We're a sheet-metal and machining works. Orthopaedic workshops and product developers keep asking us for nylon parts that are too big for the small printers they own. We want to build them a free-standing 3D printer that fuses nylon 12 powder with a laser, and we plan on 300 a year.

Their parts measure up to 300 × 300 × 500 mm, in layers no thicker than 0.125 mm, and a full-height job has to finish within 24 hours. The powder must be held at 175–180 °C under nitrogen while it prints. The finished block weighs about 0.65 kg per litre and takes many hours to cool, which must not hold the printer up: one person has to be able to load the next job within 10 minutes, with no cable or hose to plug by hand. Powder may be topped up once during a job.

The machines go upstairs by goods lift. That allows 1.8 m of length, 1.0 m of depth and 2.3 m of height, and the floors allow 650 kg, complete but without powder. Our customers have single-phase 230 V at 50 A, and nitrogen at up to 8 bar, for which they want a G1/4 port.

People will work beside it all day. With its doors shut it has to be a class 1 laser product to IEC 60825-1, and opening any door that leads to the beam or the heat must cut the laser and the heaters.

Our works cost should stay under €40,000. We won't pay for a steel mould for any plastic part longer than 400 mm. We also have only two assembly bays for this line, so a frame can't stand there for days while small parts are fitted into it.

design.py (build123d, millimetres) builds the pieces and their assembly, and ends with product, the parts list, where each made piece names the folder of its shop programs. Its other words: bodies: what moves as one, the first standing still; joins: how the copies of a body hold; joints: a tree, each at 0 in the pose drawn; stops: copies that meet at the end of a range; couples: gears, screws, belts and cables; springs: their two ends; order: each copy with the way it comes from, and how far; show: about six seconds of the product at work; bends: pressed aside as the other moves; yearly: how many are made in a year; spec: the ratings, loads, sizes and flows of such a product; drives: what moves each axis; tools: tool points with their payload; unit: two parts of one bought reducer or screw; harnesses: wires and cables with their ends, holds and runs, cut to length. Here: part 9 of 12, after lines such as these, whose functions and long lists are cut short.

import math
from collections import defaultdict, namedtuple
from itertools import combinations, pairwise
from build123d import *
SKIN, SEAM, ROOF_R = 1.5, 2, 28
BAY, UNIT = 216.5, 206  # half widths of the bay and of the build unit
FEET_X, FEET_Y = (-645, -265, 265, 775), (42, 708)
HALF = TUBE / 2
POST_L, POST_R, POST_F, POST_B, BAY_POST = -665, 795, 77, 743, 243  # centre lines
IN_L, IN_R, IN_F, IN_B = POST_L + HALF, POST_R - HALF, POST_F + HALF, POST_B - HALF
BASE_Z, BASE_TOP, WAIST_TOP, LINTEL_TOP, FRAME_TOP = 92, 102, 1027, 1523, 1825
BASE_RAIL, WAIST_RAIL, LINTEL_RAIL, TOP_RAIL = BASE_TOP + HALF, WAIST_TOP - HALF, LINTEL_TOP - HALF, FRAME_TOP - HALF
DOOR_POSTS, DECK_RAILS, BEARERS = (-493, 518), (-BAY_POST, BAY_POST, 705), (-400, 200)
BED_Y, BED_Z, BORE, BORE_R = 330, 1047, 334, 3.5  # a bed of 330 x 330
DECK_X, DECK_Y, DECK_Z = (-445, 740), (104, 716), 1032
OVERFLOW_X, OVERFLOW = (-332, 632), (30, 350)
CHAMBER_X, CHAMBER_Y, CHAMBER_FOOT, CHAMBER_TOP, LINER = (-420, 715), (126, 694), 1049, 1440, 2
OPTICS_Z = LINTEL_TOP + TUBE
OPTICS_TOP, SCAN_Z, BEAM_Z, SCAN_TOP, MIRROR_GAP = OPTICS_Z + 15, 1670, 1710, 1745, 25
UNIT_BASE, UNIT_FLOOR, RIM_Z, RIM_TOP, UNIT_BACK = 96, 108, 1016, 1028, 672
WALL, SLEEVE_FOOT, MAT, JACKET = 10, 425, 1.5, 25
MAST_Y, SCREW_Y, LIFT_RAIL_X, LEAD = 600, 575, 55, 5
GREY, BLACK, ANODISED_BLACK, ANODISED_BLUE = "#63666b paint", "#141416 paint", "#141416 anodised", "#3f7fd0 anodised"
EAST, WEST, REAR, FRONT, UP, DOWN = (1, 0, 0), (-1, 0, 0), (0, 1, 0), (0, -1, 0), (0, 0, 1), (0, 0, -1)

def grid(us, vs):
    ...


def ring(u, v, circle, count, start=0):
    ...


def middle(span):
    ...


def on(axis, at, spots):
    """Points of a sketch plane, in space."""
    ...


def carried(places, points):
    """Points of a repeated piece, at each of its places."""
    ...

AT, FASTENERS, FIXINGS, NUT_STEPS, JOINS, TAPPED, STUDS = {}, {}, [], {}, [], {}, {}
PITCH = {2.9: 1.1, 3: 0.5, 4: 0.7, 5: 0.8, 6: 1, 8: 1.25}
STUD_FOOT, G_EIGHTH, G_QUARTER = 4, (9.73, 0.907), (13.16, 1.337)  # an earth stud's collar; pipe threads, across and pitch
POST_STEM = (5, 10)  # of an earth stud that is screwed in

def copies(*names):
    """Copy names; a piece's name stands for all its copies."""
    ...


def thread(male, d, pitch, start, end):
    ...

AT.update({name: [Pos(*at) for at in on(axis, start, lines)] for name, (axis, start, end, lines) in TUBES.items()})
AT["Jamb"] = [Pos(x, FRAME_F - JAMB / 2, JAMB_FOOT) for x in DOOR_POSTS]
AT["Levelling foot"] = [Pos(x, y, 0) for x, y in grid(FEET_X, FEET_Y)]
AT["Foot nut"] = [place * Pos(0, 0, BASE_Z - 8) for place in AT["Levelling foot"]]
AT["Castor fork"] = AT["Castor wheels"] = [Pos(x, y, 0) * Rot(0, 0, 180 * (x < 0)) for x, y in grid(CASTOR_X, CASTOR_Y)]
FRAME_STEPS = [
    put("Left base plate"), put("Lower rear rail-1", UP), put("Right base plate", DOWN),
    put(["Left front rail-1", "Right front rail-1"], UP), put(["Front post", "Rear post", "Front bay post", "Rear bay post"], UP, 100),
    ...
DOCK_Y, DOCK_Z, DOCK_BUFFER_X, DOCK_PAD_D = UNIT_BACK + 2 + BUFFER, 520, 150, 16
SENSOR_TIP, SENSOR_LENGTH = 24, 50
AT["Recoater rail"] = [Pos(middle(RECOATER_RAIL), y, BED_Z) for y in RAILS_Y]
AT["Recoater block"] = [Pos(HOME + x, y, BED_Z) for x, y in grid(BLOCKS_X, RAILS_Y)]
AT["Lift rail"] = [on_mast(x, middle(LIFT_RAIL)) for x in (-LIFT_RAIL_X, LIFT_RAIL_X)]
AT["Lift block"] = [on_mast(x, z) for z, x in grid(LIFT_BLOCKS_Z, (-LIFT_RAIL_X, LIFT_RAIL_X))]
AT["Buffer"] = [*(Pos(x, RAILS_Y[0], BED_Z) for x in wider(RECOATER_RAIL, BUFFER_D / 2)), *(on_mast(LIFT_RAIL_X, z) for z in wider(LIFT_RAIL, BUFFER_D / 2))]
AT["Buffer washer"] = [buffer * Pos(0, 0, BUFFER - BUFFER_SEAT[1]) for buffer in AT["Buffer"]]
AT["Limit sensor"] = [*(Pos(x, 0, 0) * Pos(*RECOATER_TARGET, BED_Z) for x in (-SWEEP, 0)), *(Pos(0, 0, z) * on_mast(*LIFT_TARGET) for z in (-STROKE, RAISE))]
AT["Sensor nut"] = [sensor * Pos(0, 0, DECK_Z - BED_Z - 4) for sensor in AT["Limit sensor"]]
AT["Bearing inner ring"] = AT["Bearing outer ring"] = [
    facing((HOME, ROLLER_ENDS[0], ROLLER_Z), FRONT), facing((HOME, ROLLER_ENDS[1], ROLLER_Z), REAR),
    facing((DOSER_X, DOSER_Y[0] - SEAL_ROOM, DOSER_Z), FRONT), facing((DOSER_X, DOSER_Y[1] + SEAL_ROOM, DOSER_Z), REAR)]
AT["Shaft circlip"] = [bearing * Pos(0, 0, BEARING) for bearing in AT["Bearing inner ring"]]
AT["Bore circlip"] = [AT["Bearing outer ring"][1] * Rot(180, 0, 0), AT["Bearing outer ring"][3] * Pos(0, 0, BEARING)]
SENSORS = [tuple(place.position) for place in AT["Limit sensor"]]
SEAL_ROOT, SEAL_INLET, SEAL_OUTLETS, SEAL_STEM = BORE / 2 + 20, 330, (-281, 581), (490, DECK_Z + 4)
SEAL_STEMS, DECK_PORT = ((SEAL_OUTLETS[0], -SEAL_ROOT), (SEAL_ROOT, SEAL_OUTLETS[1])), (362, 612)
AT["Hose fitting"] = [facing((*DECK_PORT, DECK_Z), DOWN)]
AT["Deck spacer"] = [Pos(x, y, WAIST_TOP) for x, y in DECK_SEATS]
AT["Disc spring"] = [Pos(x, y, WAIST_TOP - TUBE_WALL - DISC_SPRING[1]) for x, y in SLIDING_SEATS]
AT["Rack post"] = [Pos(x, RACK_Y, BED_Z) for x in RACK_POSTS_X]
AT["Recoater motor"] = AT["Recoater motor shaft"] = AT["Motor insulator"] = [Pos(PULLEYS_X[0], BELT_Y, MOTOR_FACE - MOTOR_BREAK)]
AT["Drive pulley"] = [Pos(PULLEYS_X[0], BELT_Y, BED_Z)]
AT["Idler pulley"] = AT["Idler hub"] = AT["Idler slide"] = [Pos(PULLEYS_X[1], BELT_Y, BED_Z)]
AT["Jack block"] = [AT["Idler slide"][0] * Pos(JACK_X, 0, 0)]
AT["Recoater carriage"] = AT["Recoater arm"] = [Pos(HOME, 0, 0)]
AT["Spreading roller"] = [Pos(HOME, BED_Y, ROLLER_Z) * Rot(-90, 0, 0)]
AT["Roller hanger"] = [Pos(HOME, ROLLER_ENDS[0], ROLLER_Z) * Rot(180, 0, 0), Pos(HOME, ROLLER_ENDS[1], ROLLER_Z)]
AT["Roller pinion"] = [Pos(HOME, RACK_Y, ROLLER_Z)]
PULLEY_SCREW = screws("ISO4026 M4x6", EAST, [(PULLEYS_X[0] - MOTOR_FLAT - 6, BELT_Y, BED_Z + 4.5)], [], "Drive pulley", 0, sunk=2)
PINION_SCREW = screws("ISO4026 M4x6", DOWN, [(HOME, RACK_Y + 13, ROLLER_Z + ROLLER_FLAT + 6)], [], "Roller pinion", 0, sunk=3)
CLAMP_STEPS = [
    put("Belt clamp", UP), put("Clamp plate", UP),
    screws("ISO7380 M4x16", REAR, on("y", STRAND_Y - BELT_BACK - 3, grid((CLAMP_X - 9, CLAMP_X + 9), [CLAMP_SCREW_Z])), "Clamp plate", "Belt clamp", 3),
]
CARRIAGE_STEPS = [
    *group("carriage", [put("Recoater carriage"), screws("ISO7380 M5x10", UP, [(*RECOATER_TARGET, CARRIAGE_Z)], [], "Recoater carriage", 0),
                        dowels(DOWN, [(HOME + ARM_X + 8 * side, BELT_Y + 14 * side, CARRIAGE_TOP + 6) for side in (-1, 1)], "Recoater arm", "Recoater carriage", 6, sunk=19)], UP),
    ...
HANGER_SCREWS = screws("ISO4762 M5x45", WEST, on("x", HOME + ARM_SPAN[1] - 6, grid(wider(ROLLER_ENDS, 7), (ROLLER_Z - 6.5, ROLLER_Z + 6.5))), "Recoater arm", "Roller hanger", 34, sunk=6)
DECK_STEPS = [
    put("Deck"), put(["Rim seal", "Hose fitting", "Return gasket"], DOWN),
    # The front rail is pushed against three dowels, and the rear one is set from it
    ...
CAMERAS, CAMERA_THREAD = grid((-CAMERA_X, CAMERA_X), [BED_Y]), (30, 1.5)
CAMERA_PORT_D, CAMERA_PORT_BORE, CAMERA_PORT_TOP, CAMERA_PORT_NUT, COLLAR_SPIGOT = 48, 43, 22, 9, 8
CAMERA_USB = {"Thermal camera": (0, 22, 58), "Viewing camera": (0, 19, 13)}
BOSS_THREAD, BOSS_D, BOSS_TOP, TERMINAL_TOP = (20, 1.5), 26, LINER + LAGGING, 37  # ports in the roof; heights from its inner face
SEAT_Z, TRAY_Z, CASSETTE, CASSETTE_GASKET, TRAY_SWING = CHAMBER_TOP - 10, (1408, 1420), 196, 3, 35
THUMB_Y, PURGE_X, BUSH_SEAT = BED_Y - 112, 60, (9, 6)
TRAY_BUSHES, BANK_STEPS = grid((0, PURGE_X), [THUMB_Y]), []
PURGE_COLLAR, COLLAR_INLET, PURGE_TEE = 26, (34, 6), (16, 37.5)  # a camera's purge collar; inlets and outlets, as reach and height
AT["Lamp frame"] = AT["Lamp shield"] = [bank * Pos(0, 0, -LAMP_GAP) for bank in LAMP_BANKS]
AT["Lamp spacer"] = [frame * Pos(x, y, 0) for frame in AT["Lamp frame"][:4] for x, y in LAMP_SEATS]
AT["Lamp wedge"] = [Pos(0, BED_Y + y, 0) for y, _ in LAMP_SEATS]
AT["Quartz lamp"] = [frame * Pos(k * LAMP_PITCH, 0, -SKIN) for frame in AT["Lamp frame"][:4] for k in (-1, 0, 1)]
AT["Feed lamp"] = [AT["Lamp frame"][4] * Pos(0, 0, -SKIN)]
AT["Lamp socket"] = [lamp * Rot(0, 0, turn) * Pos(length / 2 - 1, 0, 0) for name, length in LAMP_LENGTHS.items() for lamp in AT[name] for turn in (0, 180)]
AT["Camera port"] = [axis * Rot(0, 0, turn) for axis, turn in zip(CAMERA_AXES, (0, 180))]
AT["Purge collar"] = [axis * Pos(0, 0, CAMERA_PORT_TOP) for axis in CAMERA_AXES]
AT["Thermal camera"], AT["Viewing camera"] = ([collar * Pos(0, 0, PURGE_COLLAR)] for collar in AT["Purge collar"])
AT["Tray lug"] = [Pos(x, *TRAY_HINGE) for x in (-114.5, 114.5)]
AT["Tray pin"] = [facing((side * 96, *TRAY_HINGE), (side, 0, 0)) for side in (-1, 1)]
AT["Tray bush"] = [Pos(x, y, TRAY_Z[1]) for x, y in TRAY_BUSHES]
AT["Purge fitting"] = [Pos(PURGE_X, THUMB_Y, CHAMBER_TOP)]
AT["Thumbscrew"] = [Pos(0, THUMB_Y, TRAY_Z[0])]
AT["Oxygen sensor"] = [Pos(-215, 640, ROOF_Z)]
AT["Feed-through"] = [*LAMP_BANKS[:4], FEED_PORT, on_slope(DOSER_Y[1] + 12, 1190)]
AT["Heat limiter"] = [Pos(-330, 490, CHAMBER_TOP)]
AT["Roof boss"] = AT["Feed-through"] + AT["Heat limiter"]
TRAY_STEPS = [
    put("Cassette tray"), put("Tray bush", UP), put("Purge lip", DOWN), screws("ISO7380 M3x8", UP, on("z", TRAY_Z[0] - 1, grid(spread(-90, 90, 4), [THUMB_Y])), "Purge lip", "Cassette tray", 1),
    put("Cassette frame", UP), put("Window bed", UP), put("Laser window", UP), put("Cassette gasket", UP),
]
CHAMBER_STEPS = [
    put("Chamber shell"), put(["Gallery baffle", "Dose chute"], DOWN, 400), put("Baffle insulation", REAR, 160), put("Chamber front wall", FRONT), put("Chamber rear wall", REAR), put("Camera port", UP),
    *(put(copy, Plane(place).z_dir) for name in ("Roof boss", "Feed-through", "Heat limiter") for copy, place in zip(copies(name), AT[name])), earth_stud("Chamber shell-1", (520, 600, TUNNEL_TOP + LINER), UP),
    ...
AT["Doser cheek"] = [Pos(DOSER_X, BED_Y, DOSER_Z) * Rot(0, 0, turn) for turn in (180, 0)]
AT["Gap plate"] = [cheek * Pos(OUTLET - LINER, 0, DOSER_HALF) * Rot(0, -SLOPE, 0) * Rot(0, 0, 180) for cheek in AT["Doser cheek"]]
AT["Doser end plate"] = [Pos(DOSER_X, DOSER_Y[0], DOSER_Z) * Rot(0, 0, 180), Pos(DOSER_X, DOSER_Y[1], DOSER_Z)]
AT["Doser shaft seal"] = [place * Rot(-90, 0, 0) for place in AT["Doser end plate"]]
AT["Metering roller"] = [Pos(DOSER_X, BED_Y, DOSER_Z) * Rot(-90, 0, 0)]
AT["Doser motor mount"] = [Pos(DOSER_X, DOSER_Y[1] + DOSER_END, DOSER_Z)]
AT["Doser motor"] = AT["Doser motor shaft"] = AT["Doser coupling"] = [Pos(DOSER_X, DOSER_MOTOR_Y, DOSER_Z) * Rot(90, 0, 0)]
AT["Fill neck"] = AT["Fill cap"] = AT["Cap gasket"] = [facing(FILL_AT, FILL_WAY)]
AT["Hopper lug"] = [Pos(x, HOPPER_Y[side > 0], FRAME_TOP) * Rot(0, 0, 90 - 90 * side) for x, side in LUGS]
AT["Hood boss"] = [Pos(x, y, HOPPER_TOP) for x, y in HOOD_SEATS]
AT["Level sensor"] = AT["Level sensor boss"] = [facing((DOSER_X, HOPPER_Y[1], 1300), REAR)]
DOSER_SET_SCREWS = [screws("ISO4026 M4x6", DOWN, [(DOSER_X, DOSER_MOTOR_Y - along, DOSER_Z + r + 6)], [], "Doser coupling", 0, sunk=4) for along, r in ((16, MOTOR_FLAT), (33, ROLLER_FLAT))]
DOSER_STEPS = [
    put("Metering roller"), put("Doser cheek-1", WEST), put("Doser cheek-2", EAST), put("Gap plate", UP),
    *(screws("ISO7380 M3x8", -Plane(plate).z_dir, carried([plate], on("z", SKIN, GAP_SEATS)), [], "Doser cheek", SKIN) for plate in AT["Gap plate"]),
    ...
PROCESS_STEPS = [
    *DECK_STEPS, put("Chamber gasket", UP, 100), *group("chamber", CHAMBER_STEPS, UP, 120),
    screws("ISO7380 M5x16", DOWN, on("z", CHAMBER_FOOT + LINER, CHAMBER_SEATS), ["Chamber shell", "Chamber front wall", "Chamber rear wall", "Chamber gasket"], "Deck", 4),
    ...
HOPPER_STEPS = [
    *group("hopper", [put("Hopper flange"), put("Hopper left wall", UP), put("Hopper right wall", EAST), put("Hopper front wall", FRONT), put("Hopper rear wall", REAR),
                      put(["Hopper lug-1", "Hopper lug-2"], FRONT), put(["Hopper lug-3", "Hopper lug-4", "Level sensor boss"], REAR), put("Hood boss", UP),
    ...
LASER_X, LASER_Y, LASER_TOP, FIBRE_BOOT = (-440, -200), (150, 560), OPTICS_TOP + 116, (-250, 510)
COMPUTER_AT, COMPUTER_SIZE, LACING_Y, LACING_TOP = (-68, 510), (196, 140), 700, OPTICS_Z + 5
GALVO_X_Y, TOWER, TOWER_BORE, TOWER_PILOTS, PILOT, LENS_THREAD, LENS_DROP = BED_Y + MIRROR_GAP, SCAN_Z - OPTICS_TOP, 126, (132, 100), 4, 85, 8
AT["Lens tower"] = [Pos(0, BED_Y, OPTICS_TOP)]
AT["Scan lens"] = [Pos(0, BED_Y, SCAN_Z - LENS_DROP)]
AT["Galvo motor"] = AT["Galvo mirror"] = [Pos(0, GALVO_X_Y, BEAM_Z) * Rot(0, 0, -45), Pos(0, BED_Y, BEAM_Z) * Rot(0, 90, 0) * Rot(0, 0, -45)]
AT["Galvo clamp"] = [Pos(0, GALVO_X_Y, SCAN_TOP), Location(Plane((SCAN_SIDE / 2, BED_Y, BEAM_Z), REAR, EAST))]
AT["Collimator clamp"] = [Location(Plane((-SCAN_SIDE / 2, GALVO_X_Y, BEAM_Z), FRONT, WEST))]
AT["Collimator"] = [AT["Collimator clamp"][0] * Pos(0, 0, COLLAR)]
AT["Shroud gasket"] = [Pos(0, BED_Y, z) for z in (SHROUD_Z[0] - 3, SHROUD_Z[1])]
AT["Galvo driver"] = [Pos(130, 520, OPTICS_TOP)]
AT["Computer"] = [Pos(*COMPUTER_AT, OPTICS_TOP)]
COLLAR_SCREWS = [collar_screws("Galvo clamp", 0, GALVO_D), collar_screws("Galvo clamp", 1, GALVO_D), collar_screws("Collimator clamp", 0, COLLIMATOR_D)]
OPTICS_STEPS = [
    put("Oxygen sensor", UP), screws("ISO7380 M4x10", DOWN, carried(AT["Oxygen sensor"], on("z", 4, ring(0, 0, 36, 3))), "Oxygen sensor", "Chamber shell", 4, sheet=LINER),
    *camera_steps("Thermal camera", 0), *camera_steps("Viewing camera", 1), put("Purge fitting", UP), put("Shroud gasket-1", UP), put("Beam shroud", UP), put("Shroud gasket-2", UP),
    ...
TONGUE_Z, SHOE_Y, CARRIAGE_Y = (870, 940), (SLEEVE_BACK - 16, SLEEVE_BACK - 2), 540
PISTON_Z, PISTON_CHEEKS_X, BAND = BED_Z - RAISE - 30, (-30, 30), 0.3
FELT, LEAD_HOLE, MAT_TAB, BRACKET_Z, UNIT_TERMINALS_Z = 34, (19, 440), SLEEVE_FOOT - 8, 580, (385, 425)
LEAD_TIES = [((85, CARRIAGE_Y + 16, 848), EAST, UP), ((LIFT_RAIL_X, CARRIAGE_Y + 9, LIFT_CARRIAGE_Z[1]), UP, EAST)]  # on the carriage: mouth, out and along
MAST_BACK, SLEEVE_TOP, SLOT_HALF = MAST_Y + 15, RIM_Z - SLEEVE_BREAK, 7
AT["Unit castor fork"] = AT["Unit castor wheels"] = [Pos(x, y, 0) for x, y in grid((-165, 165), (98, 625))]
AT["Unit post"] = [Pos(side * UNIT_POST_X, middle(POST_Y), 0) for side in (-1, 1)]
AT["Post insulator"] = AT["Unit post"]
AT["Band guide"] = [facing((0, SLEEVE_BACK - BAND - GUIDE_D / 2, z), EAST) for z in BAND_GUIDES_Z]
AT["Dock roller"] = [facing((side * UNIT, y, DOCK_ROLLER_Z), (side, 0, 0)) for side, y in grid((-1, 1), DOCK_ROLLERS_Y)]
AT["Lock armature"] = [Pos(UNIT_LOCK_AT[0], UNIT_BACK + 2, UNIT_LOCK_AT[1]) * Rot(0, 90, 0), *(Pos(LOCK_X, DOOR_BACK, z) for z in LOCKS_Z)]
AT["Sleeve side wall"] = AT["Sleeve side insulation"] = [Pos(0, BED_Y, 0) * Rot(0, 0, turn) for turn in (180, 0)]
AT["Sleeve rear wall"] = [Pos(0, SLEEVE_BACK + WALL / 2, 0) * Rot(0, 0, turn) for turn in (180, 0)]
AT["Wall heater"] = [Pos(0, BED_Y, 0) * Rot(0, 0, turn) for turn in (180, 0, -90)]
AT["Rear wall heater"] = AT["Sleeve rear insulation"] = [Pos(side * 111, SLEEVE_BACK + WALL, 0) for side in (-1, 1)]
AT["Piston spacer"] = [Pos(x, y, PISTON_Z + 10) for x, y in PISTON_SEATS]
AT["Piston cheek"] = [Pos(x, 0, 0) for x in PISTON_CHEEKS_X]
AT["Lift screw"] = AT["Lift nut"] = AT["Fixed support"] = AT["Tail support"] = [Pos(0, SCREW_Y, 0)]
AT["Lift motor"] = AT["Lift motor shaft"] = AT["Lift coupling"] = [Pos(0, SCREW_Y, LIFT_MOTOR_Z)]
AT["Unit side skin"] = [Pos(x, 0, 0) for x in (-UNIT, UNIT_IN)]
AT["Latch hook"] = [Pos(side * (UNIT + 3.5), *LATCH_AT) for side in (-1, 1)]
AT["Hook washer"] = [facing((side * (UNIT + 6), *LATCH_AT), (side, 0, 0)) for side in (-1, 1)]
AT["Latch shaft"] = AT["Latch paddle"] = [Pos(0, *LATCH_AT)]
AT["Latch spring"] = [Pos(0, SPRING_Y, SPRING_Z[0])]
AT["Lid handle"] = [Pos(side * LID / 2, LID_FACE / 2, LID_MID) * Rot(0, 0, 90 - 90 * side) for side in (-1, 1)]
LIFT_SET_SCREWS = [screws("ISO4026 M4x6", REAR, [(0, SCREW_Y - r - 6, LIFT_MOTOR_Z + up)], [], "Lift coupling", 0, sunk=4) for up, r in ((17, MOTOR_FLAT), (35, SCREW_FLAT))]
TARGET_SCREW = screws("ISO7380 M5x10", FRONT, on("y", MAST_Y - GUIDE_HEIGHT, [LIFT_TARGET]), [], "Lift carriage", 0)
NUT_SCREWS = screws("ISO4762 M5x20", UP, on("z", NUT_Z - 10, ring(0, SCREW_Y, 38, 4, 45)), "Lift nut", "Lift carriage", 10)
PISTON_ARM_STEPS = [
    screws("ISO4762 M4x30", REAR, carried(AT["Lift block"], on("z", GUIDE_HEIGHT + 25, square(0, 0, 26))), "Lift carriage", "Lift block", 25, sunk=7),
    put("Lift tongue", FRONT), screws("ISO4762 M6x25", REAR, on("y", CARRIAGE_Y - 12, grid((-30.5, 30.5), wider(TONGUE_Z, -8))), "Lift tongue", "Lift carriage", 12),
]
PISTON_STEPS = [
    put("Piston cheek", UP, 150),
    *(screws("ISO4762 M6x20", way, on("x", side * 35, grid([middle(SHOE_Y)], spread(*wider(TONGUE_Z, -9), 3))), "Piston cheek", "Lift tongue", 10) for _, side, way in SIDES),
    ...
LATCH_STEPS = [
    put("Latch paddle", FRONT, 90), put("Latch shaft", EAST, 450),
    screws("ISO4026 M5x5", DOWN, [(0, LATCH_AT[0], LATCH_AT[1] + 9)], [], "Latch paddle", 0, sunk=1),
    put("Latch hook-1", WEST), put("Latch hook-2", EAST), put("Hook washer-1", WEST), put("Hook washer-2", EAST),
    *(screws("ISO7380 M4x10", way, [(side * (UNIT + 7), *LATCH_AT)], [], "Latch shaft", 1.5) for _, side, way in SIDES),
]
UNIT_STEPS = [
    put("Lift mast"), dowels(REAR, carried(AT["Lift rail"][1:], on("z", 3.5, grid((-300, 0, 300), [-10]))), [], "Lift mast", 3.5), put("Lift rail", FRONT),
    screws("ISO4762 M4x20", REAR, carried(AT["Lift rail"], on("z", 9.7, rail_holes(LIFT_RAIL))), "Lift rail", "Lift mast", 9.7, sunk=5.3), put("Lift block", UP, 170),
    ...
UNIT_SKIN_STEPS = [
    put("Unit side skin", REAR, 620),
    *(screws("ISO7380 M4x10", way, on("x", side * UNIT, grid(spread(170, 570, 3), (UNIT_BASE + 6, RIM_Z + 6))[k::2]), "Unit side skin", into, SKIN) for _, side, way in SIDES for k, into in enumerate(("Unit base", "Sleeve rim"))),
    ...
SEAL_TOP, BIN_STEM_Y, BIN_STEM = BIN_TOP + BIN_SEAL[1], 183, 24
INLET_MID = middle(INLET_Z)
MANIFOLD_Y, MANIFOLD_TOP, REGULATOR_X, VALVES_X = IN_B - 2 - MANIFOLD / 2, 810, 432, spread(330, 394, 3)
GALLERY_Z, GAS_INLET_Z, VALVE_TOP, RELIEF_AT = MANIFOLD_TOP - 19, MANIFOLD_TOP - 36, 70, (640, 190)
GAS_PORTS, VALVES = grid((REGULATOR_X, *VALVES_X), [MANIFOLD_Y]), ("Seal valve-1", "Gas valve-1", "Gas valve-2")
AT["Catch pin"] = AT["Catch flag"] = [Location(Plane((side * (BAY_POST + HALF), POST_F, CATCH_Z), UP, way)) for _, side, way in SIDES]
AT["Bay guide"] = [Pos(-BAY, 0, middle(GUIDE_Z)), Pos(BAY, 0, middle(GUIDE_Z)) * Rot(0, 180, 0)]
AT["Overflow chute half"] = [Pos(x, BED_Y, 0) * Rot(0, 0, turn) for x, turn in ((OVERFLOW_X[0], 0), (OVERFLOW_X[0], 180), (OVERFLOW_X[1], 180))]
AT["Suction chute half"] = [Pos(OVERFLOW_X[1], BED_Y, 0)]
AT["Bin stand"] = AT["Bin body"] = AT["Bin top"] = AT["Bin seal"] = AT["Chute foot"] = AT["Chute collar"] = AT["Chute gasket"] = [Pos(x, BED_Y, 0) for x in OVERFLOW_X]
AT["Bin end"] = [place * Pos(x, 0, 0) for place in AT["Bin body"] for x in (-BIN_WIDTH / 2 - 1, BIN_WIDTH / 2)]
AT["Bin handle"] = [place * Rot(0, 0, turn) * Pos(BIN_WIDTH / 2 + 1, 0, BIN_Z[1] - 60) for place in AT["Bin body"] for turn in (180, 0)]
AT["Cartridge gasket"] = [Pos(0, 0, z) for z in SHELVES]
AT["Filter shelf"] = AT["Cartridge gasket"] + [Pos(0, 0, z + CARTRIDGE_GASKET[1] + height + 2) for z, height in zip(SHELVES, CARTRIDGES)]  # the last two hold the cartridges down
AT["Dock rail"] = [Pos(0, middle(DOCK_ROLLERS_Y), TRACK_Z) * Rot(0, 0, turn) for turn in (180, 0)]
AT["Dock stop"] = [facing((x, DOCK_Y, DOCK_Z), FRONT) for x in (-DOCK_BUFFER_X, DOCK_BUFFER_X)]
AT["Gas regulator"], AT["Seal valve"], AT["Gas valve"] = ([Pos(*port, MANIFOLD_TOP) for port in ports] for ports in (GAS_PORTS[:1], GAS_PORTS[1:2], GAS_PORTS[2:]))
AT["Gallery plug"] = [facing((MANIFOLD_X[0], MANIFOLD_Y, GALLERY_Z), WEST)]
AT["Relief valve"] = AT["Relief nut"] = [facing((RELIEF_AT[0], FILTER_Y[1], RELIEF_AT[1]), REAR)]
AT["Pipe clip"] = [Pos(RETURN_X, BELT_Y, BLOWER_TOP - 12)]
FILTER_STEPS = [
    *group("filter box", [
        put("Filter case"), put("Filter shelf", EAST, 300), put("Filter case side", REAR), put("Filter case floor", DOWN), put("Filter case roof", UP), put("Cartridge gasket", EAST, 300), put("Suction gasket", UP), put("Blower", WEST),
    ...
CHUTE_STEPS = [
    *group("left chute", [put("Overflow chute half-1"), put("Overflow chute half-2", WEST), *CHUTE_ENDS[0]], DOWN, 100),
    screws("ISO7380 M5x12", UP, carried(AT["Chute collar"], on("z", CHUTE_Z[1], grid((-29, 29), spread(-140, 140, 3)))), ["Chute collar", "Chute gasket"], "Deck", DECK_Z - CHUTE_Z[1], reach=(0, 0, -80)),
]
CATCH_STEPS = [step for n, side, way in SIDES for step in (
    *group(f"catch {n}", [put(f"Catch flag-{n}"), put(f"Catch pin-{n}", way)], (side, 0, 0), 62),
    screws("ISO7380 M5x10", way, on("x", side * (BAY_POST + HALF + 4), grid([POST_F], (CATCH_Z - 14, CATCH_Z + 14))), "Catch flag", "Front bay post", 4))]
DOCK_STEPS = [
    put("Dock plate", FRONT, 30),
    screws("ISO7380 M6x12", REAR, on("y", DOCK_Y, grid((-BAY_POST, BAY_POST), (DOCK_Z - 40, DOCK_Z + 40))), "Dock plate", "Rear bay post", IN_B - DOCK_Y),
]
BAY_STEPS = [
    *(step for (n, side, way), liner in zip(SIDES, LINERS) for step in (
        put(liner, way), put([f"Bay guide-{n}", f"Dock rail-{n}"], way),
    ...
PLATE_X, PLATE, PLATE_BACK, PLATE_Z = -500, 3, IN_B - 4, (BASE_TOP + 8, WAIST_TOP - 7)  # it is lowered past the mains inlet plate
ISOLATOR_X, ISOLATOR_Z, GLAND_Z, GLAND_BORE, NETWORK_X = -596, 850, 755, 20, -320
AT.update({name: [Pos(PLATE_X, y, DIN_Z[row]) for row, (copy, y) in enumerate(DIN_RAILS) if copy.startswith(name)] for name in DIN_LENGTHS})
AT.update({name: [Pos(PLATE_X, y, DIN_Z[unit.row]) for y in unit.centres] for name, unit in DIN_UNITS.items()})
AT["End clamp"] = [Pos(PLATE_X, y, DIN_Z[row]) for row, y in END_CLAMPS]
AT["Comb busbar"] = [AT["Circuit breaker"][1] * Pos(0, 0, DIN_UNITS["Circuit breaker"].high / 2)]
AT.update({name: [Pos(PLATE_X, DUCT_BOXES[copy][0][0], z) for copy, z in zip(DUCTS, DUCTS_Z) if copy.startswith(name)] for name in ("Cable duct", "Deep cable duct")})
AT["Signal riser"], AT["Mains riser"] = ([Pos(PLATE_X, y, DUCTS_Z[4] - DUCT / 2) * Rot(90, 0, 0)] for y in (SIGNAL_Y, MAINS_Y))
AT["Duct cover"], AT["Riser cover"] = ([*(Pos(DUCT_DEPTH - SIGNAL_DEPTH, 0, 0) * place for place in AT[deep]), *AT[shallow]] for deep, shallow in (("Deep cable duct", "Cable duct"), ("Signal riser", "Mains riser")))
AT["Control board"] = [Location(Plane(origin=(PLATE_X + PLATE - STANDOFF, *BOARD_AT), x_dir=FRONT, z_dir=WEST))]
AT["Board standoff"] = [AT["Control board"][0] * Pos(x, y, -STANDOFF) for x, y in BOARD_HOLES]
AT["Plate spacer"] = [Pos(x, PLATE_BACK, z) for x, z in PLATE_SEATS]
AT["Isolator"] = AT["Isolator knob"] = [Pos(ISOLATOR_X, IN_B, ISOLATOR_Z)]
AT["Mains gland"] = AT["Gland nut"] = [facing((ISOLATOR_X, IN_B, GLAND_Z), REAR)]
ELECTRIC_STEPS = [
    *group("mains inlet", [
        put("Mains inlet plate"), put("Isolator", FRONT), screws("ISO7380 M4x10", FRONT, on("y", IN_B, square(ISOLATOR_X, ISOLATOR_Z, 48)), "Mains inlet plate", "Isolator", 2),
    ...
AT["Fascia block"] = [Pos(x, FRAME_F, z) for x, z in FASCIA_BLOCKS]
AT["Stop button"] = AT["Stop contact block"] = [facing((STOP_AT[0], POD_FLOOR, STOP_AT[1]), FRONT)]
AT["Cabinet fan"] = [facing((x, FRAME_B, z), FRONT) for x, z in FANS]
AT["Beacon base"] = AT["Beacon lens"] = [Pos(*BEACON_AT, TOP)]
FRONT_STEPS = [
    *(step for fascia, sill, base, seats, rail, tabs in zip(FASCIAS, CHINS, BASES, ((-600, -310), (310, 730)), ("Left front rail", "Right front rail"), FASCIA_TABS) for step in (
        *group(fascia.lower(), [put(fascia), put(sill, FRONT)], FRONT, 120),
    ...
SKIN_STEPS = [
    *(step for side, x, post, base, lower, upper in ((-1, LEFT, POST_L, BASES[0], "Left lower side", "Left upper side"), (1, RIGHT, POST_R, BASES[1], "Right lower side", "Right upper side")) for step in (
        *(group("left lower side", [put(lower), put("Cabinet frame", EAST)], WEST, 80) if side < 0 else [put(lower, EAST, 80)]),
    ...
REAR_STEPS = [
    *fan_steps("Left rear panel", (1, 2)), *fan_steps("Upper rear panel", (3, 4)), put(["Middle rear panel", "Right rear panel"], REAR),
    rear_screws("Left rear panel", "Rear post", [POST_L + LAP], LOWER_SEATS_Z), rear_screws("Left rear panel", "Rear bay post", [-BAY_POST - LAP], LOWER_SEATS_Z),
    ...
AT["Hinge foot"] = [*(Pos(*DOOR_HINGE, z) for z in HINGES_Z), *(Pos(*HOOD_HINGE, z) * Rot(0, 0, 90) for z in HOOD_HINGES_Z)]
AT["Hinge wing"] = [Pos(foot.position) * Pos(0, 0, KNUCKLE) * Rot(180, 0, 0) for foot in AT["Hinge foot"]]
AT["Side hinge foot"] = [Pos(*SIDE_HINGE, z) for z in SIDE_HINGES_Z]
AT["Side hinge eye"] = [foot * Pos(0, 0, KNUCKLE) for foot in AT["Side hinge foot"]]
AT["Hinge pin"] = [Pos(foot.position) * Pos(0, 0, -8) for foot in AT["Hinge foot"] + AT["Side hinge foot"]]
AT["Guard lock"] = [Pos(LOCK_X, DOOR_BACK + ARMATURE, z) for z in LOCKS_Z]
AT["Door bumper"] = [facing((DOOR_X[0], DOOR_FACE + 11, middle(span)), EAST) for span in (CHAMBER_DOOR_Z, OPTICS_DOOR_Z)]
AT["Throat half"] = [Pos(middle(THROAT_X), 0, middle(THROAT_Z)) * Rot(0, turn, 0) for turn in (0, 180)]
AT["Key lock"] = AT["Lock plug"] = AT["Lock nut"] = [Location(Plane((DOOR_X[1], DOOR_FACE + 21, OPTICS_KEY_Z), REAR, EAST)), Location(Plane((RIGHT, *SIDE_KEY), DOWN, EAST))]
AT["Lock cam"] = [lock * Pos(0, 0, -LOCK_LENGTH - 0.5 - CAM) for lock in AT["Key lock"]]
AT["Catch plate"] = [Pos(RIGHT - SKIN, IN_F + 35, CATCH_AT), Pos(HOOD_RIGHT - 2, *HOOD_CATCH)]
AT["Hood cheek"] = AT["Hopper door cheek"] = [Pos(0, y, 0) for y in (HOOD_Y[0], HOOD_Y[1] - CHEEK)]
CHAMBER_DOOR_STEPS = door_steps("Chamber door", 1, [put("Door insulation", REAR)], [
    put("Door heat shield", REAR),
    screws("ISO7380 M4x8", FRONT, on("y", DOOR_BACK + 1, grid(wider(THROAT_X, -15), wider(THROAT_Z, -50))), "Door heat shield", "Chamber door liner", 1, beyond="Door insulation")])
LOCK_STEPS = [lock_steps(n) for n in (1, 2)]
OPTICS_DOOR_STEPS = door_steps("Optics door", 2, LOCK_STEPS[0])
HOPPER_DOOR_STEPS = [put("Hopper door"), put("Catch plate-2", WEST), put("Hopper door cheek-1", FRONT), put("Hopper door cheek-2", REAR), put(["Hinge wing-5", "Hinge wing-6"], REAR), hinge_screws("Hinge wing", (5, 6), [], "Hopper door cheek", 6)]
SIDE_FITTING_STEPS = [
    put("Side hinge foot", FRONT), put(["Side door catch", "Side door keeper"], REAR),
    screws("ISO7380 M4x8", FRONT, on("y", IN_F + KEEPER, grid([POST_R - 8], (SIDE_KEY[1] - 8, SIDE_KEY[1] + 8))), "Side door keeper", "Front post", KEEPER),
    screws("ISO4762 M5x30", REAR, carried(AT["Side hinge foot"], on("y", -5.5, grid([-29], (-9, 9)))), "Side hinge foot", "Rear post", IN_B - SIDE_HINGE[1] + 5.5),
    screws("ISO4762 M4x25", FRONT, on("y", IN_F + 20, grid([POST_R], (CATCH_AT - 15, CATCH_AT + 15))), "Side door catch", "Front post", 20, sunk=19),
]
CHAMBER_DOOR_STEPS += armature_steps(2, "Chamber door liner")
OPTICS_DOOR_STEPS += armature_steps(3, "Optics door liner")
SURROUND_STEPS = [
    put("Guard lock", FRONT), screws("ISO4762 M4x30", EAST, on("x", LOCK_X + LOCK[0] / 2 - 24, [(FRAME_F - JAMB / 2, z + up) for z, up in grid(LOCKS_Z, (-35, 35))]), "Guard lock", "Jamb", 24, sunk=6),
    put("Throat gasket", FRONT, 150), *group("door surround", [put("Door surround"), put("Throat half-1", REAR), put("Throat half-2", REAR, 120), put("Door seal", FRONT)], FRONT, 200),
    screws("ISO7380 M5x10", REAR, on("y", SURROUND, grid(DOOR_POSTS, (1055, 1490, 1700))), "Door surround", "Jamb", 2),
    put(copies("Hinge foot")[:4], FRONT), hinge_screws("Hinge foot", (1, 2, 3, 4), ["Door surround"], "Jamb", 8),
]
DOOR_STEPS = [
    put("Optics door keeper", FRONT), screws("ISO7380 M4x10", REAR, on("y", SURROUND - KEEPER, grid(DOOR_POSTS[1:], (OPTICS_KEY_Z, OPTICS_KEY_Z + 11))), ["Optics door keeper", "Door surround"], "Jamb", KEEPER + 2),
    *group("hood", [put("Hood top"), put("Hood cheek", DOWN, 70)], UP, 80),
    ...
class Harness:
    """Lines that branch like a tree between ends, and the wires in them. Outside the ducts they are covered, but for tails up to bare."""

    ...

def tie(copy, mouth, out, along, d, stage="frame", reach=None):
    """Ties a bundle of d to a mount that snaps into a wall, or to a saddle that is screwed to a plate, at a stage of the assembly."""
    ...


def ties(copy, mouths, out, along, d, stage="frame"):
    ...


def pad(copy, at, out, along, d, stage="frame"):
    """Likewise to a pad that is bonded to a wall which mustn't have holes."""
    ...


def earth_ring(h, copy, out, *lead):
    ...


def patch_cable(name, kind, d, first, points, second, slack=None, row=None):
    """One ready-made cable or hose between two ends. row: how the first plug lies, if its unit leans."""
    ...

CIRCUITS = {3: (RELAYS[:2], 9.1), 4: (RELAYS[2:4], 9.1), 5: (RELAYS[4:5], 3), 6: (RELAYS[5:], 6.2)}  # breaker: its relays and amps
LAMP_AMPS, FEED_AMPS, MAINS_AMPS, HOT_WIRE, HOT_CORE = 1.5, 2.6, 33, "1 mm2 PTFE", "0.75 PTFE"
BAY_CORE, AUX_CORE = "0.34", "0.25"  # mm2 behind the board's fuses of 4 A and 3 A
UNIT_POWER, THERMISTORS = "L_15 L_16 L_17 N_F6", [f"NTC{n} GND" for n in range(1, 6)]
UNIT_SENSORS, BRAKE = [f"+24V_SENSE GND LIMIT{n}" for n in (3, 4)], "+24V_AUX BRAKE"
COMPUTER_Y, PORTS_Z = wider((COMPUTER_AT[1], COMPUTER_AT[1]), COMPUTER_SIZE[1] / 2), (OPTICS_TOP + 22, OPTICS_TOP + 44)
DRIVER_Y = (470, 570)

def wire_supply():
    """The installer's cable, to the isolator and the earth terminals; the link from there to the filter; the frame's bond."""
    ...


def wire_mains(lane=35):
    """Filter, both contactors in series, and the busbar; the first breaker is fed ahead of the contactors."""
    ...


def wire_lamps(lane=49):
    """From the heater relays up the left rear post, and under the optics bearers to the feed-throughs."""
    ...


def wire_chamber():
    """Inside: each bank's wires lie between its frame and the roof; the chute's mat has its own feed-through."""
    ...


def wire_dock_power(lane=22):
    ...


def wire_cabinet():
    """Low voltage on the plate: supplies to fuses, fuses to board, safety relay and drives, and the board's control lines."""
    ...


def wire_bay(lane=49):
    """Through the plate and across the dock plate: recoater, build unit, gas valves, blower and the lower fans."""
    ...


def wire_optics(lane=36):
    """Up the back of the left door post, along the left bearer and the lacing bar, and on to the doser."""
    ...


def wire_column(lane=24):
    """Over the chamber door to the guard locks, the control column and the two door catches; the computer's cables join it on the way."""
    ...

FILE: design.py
def wire_data():
    """Ready-made cables round the computer, and the laser's armoured fibre."""
    (low, high), back, loop = PORTS_Z, COMPUTER_Y[1], LACING_Y - 42
    patch_cable("Laser control", "screened data cable", 7, ("Computer-1", "D-sub 25", (-135, back, high), REAR), [(-135, loop, high), (-260, loop, high)], ("Fibre laser-1", "D-sub 25", (-260, LASER_Y[1], high), REAR), slack=-95)
    patch_cable("Scan control", "screened data cable", 7, ("Computer-1", "D-sub 25", (-5, back, high), REAR), [(-5, loop, high), (105, loop, low)], ("Galvo driver-1", "D-sub 25", (105, DRIVER_Y[1], low), REAR), slack=-90)
    for n, (axis, x, cap) in enumerate((("X", 115, (17, GALVO_X_Y, BEAM_Z + 90)), ("Y", 165, (100, BED_Y, BEAM_Z))), 1):
        patch_cable(f"{axis} galvanometer", "screened data cable", 5.5, ("Galvo driver-1", "D-sub 15", (x, DRIVER_Y[0], low), FRONT), [(x, cap[1] + 30, low), (x, *cap[1:])], (f"Galvo motor-{n}", "lead", cap, EAST))
    for (camera, socket), (beside_bed, _), port in zip(CAMERA_USB.items(), CAMERAS, (-122, 10)):
        (at,), x, under = carried(AT[camera], [socket]), middle((beside_bed, port)), OPTICS_Z - 9
        patch_cable(camera, "USB cable", 4, (f"{camera}-1", "USB-C", at, REAR), [(at[0], at[1] + 45, at[2]), (x, 470, under), tie("Optics plate-1", (x, 500, OPTICS_Z), DOWN, REAR, 4, "top", (0, 300, 0)), (x, 540, under),
                                                                                (port, 635, under - 4), (port, 635, low)], ("Computer-1", "USB-A", (port, back, low), REAR), row=tuple(Plane(AT[camera][0]).x_dir))
    patch_cable("Network", "Cat6", 5.5, ("Network socket-1", "RJ45", (NETWORK_X, IN_B - 30, INLET_MID), FRONT), [
        (NETWORK_X, 630, INLET_MID), (PLATE_X + 13, 660, INLET_MID), tie("Electrics plate-1", (PLATE_X + PLATE, 660, 950), EAST, UP, 6), (PLATE_X + 13, 660, 1060), (PLATE_X, POST_B, 1060), (IN_L + 10, POST_B, 1060),
        *ties("Rear post-1", on("x", IN_L, grid([POST_B], (1120, 1360))), EAST, UP, 6), (IN_L + 10, POST_B, 1400), (-540, 645, OPTICS_Z + 10), tie("Optics bearer-1", (BEARERS[0], 645, OPTICS_Z), UP, EAST, 6),
        (-360, 645, OPTICS_Z + 10), (-310, 645, low), (-155, 645, low)], ("Computer-1", "RJ45", (-155, back, low), REAR))
    x, y = FIBRE_BOOT
    patch_cable("Laser fibre", "fibre", 6, ("Fibre laser-1", "lead", (x, y, BEAM_Z - 2), WEST), on("z", BEAM_Z - 2, ring(x - 75, middle((y, GALVO_X_Y)), y - GALVO_X_Y, 12, 90)[:7]),
                ("Collimator-1", "lead", *carried(AT["Collimator"], [(0, 0, 80)]), WEST), slack=3)


def lay_hoses():
    """From the three valves to the rim seal, the deck and the laser window; on from the rim seal to the bins, and from the window to the cameras."""
    valves = [(copy, "fitting", (x, MANIFOLD_Y, MANIFOLD_TOP + VALVE_TOP), UP) for copy, x in zip(VALVES, VALVES_X)]
    for name, kind, valve, copy, (x, y) in (("Rim seal hose", "PU hose 6x4", valves[0], "Rim seal-1", (SEAL_INLET, SEAL_STEM[0])), ("Chamber purge hose", "PTFE hose 6x4", valves[1], "Hose fitting-1", DECK_PORT)):
        patch_cable(name, kind, 6, valve, [(x, MANIFOLD_Y - 10, 920), (x, y + 10, 972)], (copy, "fitting", (x, y, DECK_Z - 20), DOWN), slack=2)
    for n, (side, x, chute) in enumerate(zip(("Left", "Right"), SEAL_OUTLETS, OVERFLOW_X), 1):
        wall, y = math.copysign(1, x - chute), BED_Y + BIN_STEM_Y
        hold = pad(f"Overflow chute half-{2 * n - 1}", (chute + wall * (OVERFLOW[0] / 2 + SKIN), SEAL_STEM[0] - 5, 800), (wall, 0, 0), DOWN, 6, "chutes")
        patch_cable(f"{side} bin hose", "PU hose 6x4", 6, ("Rim seal-1", "fitting", (x, SEAL_STEM[0], DECK_Z - 20), DOWN), [(x, SEAL_STEM[0], 950), hold, (hold.at.X, y, 690), (chute, y + 3, 610)],
                    (f"Bin seal-{n}", "fitting", (chute, y, SEAL_TOP + BIN_STEM), UP), slack=2)
    for n, (camera, side) in enumerate((("Thermal", -1), ("Viewing", 1)), 1):
        tee, inlet = (PURGE_X + side * PURGE_TEE[0], THUMB_Y, CHAMBER_TOP + PURGE_TEE[1]), *carried(AT["Purge collar"][n - 1:n], [(0, -COLLAR_INLET[0], COLLAR_INLET[1])])
        patch_cable(f"{camera} camera hose", "PTFE hose 4x2.5", 4, ("Purge fitting-1", "fitting", tee, (side, 0, 0)), [(inlet[0] - side * 12, THUMB_Y + 12, tee[2])], (f"Purge collar-{n}", "fitting", inlet, FRONT), slack=0)
    waist, lintel = WAIST_RAIL - HALF, LINTEL_RAIL - HALF
    patch_cable("Window purge hose", "PTFE hose 6x4", 6, valves[2], [
        (VALVES_X[2] + 15, MANIFOLD_Y + 10, 935), *ties("Lower rear rail-2", on("z", waist, grid((470, 560, 650), [POST_B])), DOWN, EAST, 6), (735, 715, waist - 14), (IN_R - 15, 690, WAIST_RAIL),
        (IN_R - 12, 725, 1080), *ties("Rear post-2", on("x", IN_R, grid([POST_B], (1140, 1260, 1380))), WEST, UP, 6), (IN_R - 35, POST_B, lintel - 35),
        *ties("Upper rear rail-1", on("z", lintel, grid((670, 535, 400), [POST_B])), DOWN, WEST, 6), (290, 725, lintel - 2), (190, 660, lintel + 15), (BEARERS[1] - 38, 590, LINTEL_TOP + 10),
        *ties("Optics bearer-2", on("x", BEARERS[1] - HALF, grid((520, 410, 298), [LINTEL_TOP + HALF])), WEST, FRONT, 6), (140, 245, LINTEL_TOP + HALF), (PURGE_X + 15, THUMB_Y, LINTEL_TOP + 12)],
        ("Purge fitting-1", "fitting", (PURGE_X, THUMB_Y, CHAMBER_TOP + 45), UP), slack=2)

def wire_build_unit():
    """On the back of the mast. The tails to the dock plug are long enough to be plugged before the rear skin shuts."""
    behind, terminals, top = MAST_BACK + 10, MAST_BACK + 18, 710

    def on_the_mast(x, z, d):
        return tie("Lift mast-1", (x, MAST_BACK, z), REAR, UP, d, "build unit")

    def dock_tail(h, by, x, *lead):
        return h.end("Dock plug-1", by, (x, UNIT_BACK + 2, DOCK_Z), FRONT, (x, terminals, DOCK_Z), *lead, slack=12, row=list(EAST))

    h = Harness("Unit power", "build unit")
    inlet = h.end("Unit terminals-1", "ferrule", (0, terminals, UNIT_TERMINALS_Z[1]), UP, (0, terminals, DOCK_Z - 40), row=list(EAST), pitch=8)
    h.wires("1 mm2 silicone", CIRCUITS[6][1], UNIT_POWER + " PE", dock_tail(h, "Mini-Fit 2x3", 0), inlet)

    h, (_, ring_at, _) = Harness("Unit bond", "build unit"), STUDS["Lift mast-1"]
    earth = h.end("Unit terminals-1", "ferrule", (ring_at.X, terminals, UNIT_TERMINALS_Z[0]), DOWN, (ring_at.X, terminals, ring_at.Z + 45), (ring_at.X, ring_at.Y + 2, ring_at.Z + 28))
    h.wires("1.5 mm2 silicone", 0, "PE", earth, earth_ring(h, "Lift mast-1", UP))

    h, x = Harness("Unit drive", "build unit", "grey braid"), -100
    hold = on_the_mast(-26, top - 50, 9)
    motor = h.end("Lift motor-1", "Micro-Fit 2x3", (0, SCREW_Y + 28.5, 170), REAR, (0, behind + 12, 170), (x, behind, 170), *(on_the_mast(x, z, d) for z, d in ((250, 8), (460, 8), (660, 8), (840, 4))), (x, behind, 890))
    h.way((-26, behind, top), hold)
    plug = dock_tail(h, "Micro-Fit 2x6", -26, hold)
    h.cores("0.25 PTFE 600 V", 2.8, " ".join(f"{DRIVEN[1]}_{lead}" for lead in ("A1", "A2", "B1", "B2")), plug, motor)
    h.cores(f"{AUX_CORE} PTFE", 0.3, BRAKE, plug, motor)
    for n, ((x, y, z), nets) in enumerate(zip(SENSORS[2:], UNIT_SENSORS), 3):
        back = y + SENSOR_LENGTH - SENSOR_TIP
        h.cores("0.14 PTFE", 0.02, nets, plug, h.end(f"Limit sensor-{n}", "lead", (x, back, z), REAR, (x, back + 22, z), (x, back + 22, z - 30), (-100, behind, z - 55)))

    h, x, floor, side = Harness("Unit heaters", "build unit", "grey braid"), 95, UNIT_FLOOR + 10, 165
    mat = BORE / 2 + WALL + MAT / 2
    front = BED_Y - mat
    base = [tie("Unit base-1", (u, v, UNIT_FLOOR), UP, along, d, "build unit", (math.copysign(UNIT, u), 0, 0)) for u, v, along, d in (
        (-35, front, EAST, 6), (-side, 365, REAR, 10), (-side, 560, REAR, 13), (-60, 640, EAST, 13), (side, 560, REAR, 11), (side, 385, REAR, 6))]
    h.way((0, front, floor), base[0], (-side, front, floor), *base[1:3], (-side, 640, floor), base[3], (side, 640, floor), *base[4:], (side, front, floor))
    h.way((x, behind + 4, 160), on_the_mast(x, 250, 17), on_the_mast(x, 480, 9), (x, behind, top))
    outlet = h.end("Unit terminals-1", "ferrule", (0, terminals, UNIT_TERMINALS_Z[0]), DOWN, (0, terminals, UNIT_TERMINALS_Z[0] - 45), row=list(EAST), pitch=8)
    hold = on_the_mast(26, top - 50, 8)
    h.way((26, behind, top), hold)
    plug = dock_tail(h, "Micro-Fit 2x5", 26, hold)
    tabs = carried(AT["Wall heater"], [(mat, 0, MAT_TAB)]) + carried(AT["Rear wall heater"], [(0, MAT / 2, MAT_TAB)])
    mats = [h.end(copy, "lead", at, DOWN, (*at[:2], floor + 45)) for copy, at in zip(copies("Wall heater", "Rear wall heater"), tabs)]
    for wall in mats:
        h.cores(HOT_CORE, 1.3, "L_15 L_16 N_F6", outlet, wall)
    _, ring_at, _ = STUDS["Sleeve side wall-2"]
    h.wires("1.5 mm2 PTFE", 0, "PE", outlet, earth_ring(h, "Sleeve side wall-2", REAR, ring_at + Vector(0, 40, -4), (ring_at.X, ring_at.Y + 40, floor + 45)))
    for k, nets in enumerate(THERMISTORS[:4]):
        h.cores("0.14 PTFE", 0.01, nets, plug, mats[3 + k // 2])

    # The piston's lead hangs in a loop beside the carriage, and goes in over the tongue and round the sealing band
    fixed = tie("Lead bracket-1", (UNIT - 18, MAST_BACK, BRACKET_Z), FRONT, DOWN, 5, "build unit")
    moving, over = (tie("Lift carriage-1", *mount, 5, "piston", (UNIT, 0, 0)) for mount in LEAD_TIES)
    tongue = TONGUE_Z[1] + 5
    h.way((x + 35, behind, BRACKET_Z + 70), (fixed.at.X, fixed.at.Y, BRACKET_Z + 70), fixed)
    h.way(fixed, fixed.at + Vector(-10, -5, -50), Vector(moving.at.X + 10, moving.at.Y + 5, BRACKET_Z - 50), moving, slack=40)
    piston = h.end("Piston heater-1", "lead", (*LEAD_HOLE, PISTON_Z + 20 - MAT), DOWN, (*LEAD_HOLE, tongue), (LEAD_HOLE[0], middle(SHOE_Y), tongue), (0, middle(SHOE_Y), tongue), (0, CARRIAGE_Y - 12, tongue),
                   (0, CARRIAGE_Y - 6, over.at.Z), (20, over.at.Y, over.at.Z), over, (moving.at.X, over.at.Y, over.at.Z), moving)
    h.wires("1 mm2 flex PTFE", 1.3, "L_17 N_F6 PE", outlet, piston)
    h.wires("AWG26 flex PTFE", 0.01, THERMISTORS[4], plug, piston)


DRIVEN = ("RECOATER", "LIFT", "DOSER")
for wire_up in (wire_supply, wire_mains, wire_lamps, wire_chamber, wire_dock_power, wire_cabinet, wire_bay, wire_optics, wire_column, wire_data, lay_hoses, wire_build_unit):
    wire_up()

# ======================================================================== Pieces
STEEL, SHEET, STAINLESS, ALUMINIUM, BOARD = "mild steel S235", "aluminium 5052-H32", "stainless steel 304", "aluminium 6061-T6", "ceramic fibre board"
MICA = "mica sheet"


def made(material, finish, **more):
    return {"material": material, "finish": finish, **more}


def bought(name, finish=None, grams=None, **more):
    return {"bought": name, **({"finish": finish} if finish else {}), **({"grams": grams} if grams else {}), **more}


def g_quarter(male, at, way, depth=13):
    return thread(male, *G_QUARTER, at, Vector(at) + Vector(way) * depth)


def stem(d, length):
    return thread(True, d, PITCH[d], (0, 0, 0), (0, 0, -length))


def described(name, piece):
    """A made piece gets its folder, a bought unit its tapped holes."""
    if "bought" not in piece:
        return {"folder": name.lower().replace(" ", "_"), **piece}
    return {**piece, "threads": piece.get("threads", []) + TAPPED[name]} if "grams" in piece and TAPPED.get(name) else piece


PIECES = {
    "Front post": made(STEEL, BLACK),
    "Rear post": made(STEEL, BLACK),
    "Front bay post": made(STEEL, BLACK),
    "Rear bay post": made(STEEL, BLACK),
    "Door post": made(STEEL, BLACK),
    "Left front rail": made(STEEL, BLACK),
    "Right front rail": made(STEEL, BLACK),
    "Lower rear rail": made(STEEL, BLACK),
    "Upper rear rail": made(STEEL, BLACK),
    "Front top rail": made(STEEL, BLACK),
    "Lintel": made(STEEL, BLACK),
    "Hopper rail": made(STEEL, BLACK),
    "Side rail": made(STEEL, BLACK),
    "Deck rail": made(STEEL, BLACK),
    "Top beam": made(STEEL, BLACK),
    "Top stub": made(STEEL, BLACK),
    "Optics bearer": made(STEEL, BLACK),
    "Jamb": made(STEEL, BLACK),
    "Left base plate": made(STEEL, BLACK, threads=[thread(False, 16, 2, (x, y, BASE_Z), (x, y, BASE_TOP)) for x, y in grid(FEET_X[:2], FEET_Y)]),
    "Right base plate": made(STEEL, BLACK, threads=[thread(False, 16, 2, (x, y, BASE_Z), (x, y, BASE_TOP)) for x, y in grid(FEET_X[2:], FEET_Y)]),
    "Levelling foot": bought("levelling foot M16 x 95, pad 75", "blackened steel", 380, threads=[thread(True, 16, 2, (0, 0, 30), (0, 0, 125))]),
    "Foot nut": bought("ISO4035 M16", "blackened steel"),
    "Castor fork": bought("twin-wheel swivel castor 63, 250 kg", "blackened steel", 750),
    "Castor wheels": bought("twin-wheel swivel castor 63, 250 kg", "black plastic", 250),
    "Earth stud": bought("earthing weld stud M6 x 16, stainless, with collar and serrated nut", "stainless steel", 9, material=STAINLESS),
    "Earth post": bought("screw-in earthing stud M5 / M6 x 16, stainless, with toothed collar and serrated nut", "stainless steel", 10, material=STAINLESS, threads=[stem(*POST_STEM)]),
    "Recoater rail": bought("linear guide rail 15, all-steel, 1036 long", "steel", 1500),
    "Lift rail": bought("linear guide rail 15, 713 long", "steel", 1030),
    "Recoater block": bought("linear guide block, square 15, all-steel, with wipers", "steel", 180),
    "Lift block": bought("linear guide block, square 15, with wipers", "steel", 180),
    "Buffer": made("phenolic laminate", "brown plastic"),
    "Buffer washer": bought("ISO7089 M8"),
    "Limit sensor": bought("high-temperature inductive sensor M8 x 50, 24 V, to 140 C", "stainless steel", 20, threads=[thread(True, 8, 1, (0, 0, SENSOR_TIP - SENSOR_LENGTH), (0, 0, SENSOR_TIP))]),
    "Sensor nut": bought("ISO4035 M8x1"),
    "Bearing inner ring": bought("high-temperature ball bearing 6001-2Z, clearance C4, to 250 C", "steel", 7),
    "Bearing outer ring": bought("high-temperature ball bearing 6001-2Z, clearance C4, to 250 C", "steel", 15),
    "Shaft circlip": bought("circlip DIN 471 12 x 1", "blackened steel", 0.5, flexible=True),
    "Bore circlip": bought("circlip DIN 472 28 x 1.2", "blackened steel", 1.8, flexible=True),
    "Dowel": bought("ISO2338 5x12"),
    "Deck": made(STEEL, "nickel", threads=[*(thread(False, 8, 1, (x, y, DECK_Z), (x, y, BED_Z)) for x, y, _ in SENSORS[:2]), thread(False, *G_EIGHTH, (*DECK_PORT, DECK_Z), (*DECK_PORT, BED_Z))]),
    "Deck spacer": made("phenolic laminate", "brown plastic"),
    "Disc spring": bought("conical spring washer DIN 6796 6", "steel", 1),
    "Motor insulator": made(MICA, "#c9c2a8 plastic"),
    "Rim seal": bought("inflatable silicone seal 12 x 4, endless, 1 bar", "#b5482a rubber", 70, material="silicone"),
    "Hose fitting": bought("push-in fitting G1/8 for hose 6, stainless", "stainless steel", 12, threads=[thread(True, *G_EIGHTH, (0, 0, 0), (0, 0, -6))]),
    "Recoater motor": bought("closed-loop stepper motor NEMA 23, 1.2 N m, 48 V 2.8 A", "black paint", 720),
    "Recoater motor shaft": bought("closed-loop stepper motor NEMA 23, 1.2 N m, 48 V 2.8 A", "steel", 16),
    "Drive pulley": bought("timing pulley 5M, 20 teeth, bore 8", "aluminium", 35),
    "Idler pulley": bought("idler timing pulley 5M, 20 teeth, on ball bearings", "aluminium", 30),
    "Idler hub": bought("idler timing pulley 5M, 20 teeth, on ball bearings", "steel", 11),
    "Idler slide": made(ALUMINIUM, "aluminium"),
    "Jack block": made(ALUMINIUM, "aluminium"),
    "Recoater belt": bought("timing belt 2230-5M-9, HNBR with glass cords, to 150 C", "black rubber", 80, material="rubber HNBR"),
    "Belt clamp": made(ALUMINIUM, "aluminium"),
    "Clamp plate": made(STAINLESS, "stainless steel"),
    "Recoater carriage": made(STEEL, "nickel"),
    "Recoater arm": made(STEEL, "nickel"),
    "Roller hanger": made(ALUMINIUM, "aluminium"),
    "Spreading roller": made("steel C45", "chrome"),
    "Roller pinion": bought("rack and pinion set, module 1.5, 22 teeth, stainless", "stainless steel", 110),
    "Roller rack": bought("rack and pinion set, module 1.5, 22 teeth, stainless", "stainless steel", 1500),
    "Rack beam": made(STAINLESS, "stainless steel"),
    "Rack post": made(STAINLESS, "stainless steel"),
    "Chamber shell": made(STAINLESS, "stainless steel"),
    "Chamber front wall": made(STAINLESS, "stainless steel"),
    "Chamber rear wall": made(STAINLESS, "stainless steel"),
    "Hatch gasket": made("silicone", "#b5482a rubber"),
    "Gallery hatch": made(STAINLESS, "stainless steel"),
    "Gallery baffle": made(STAINLESS, "stainless steel"),
    "Dose chute": made(STAINLESS, "stainless steel"),
    "Chute heater": bought("silicone heater mat 230 V 100 W with thermostat and thermal fuse", "#b5482a rubber", 40),
    "Chamber gasket": made("silicone", "#b5482a rubber"),
    "Camera port": made(STAINLESS, "stainless steel", threads=[thread(False, *CAMERA_THREAD, (0, 0, CAMERA_PORT_TOP), (0, 0, CAMERA_PORT_TOP - CAMERA_PORT_NUT))]),
    "Purge collar": bought("wide-angle air purge collar M30, PEEK, with swivelling push-in inlet 4", "#b9a98c plastic", 35, material="PEEK",
                           threads=[thread(True, *CAMERA_THREAD, (0, 0, 0), (0, 0, -COLLAR_SPIGOT)), thread(False, *CAMERA_THREAD, (0, 0, PURGE_COLLAR), (0, 0, PURGE_COLLAR - 16))]),
    "Roof boss": made(STAINLESS, "stainless steel", threads=[thread(False, *BOSS_THREAD, (0, 0, BOSS_TOP), (0, 0, LINER))]),
    "Feed-through": bought("gas-tight ceramic terminal feed-through M20, 4 poles, 250 V 16 A", "white plastic", 55, threads=[thread(True, *BOSS_THREAD, (0, 0, BOSS_TOP), (0, 0, 0))]),
    "Heat limiter": bought("safety temperature limiter 230 C, manual reset, M20", "stainless steel", 80, threads=[thread(True, *BOSS_THREAD, (0, 0, BOSS_TOP), (0, 0, 0))]),
    "Thermal camera": bought("thermal camera 382 x 288, lens 62 x 49 degrees, purged window, M30 nose, USB", "#2a2a2e paint", 240, threads=[thread(True, *CAMERA_THREAD, (0, 0, 0), (0, 0, -15))]),

    "Viewing camera": bought("compact camera 5 MP, lens 62 x 49 degrees, M30 nose, USB", "#2a2a2e paint", 80, threads=[thread(True, *CAMERA_THREAD, (0, 0, 0), (0, 0, -15))]),
    "Oxygen sensor": bought("zirconia oxygen sensor, flanged, 24 V 8 W", "stainless steel", 150),
    "Roof insulation": made(BOARD, BOARD),
    "End insulation": made(BOARD, BOARD),
    "Slope insulation": made(BOARD, BOARD),
    "Front insulation": made(BOARD, BOARD),
    "Rear insulation": made(BOARD, BOARD),
    "Tunnel insulation": made(BOARD, BOARD),
    "Hatch insulation": made(BOARD, BOARD),
    "Baffle insulation": made(BOARD, BOARD),
    "Lamp frame": made(STAINLESS, "stainless steel"),
    "Lamp shield": made(STAINLESS, "stainless steel"),
    "Lamp spacer": bought("stainless stand-off 12 x 25, tapped M4 at both ends", "stainless steel", 20, material=STAINLESS),
    "Lamp wedge": made(STAINLESS, "stainless steel"),
    "Lamp socket": bought("ceramic lamp socket R7s with screw terminal, 250 V 10 A", "white plastic", 14),
    "Quartz lamp": bought("quartz tube heater lamp R7s 118, 230 V 350 W", "clear", 12),
    "Feed lamp": bought("quartz tube heater lamp R7s 330, 230 V 600 W", "clear", 40),
    "Cassette seat": made(ALUMINIUM, ANODISED_BLACK, threads=[thread(False, 5, 0.8, (x, y, SEAT_Z), (x, y, CHAMBER_TOP)) for x, y in TRAY_BUSHES]),
    "Tray lug": made(STAINLESS, "stainless steel"),
    "Tray pin": bought("ISO2338 5x24"),
    "Cassette tray": made(ALUMINIUM, ANODISED_BLACK),
    "Tray bush": made("stainless steel 303", "stainless steel"),
    "Purge lip": made(STAINLESS, "stainless steel"),
    "Purge fitting": bought("stainless stem fitting M5, 45 long, for hose 6, with two swivelling outlets 4", "stainless steel", 26, threads=[thread(True, 5, 0.8, (0, 0, 0), (0, 0, -6))]),
    "Cassette frame": made(ALUMINIUM, ANODISED_BLACK),
    "Window bed": made("silicone", "#b5482a rubber"),
    "Laser window": bought("fused silica window 180 x 180 x 4, coated for 1064 nm", "clear", 285, material="glass"),
    "Cassette gasket": made("silicone", "#b5482a rubber"),
    "Thumbscrew": bought("knurled thumb screw M5 x 30, stainless", "stainless steel", 20, threads=[thread(True, 5, 0.8, (0, 0, 0), (0, 0, 30))]),
    "Doser cheek": made("aluminium 6063-T6", "aluminium"),
    "Gap plate": made(STAINLESS, "stainless steel"),
    "Doser end plate": made(ALUMINIUM, "aluminium"),
    "Doser shaft seal": bought("shaft seal 15 x 24 x 5, FKM", "black rubber", 4),
    "Metering roller": made("stainless steel 303", "stainless steel"),
    "Doser motor mount": made(ALUMINIUM, "aluminium"),
    "Doser motor": bought("stepper gear motor NEMA 17, planetary 27:1, 3 N m, 48 V 1.7 A", "black paint", 560),
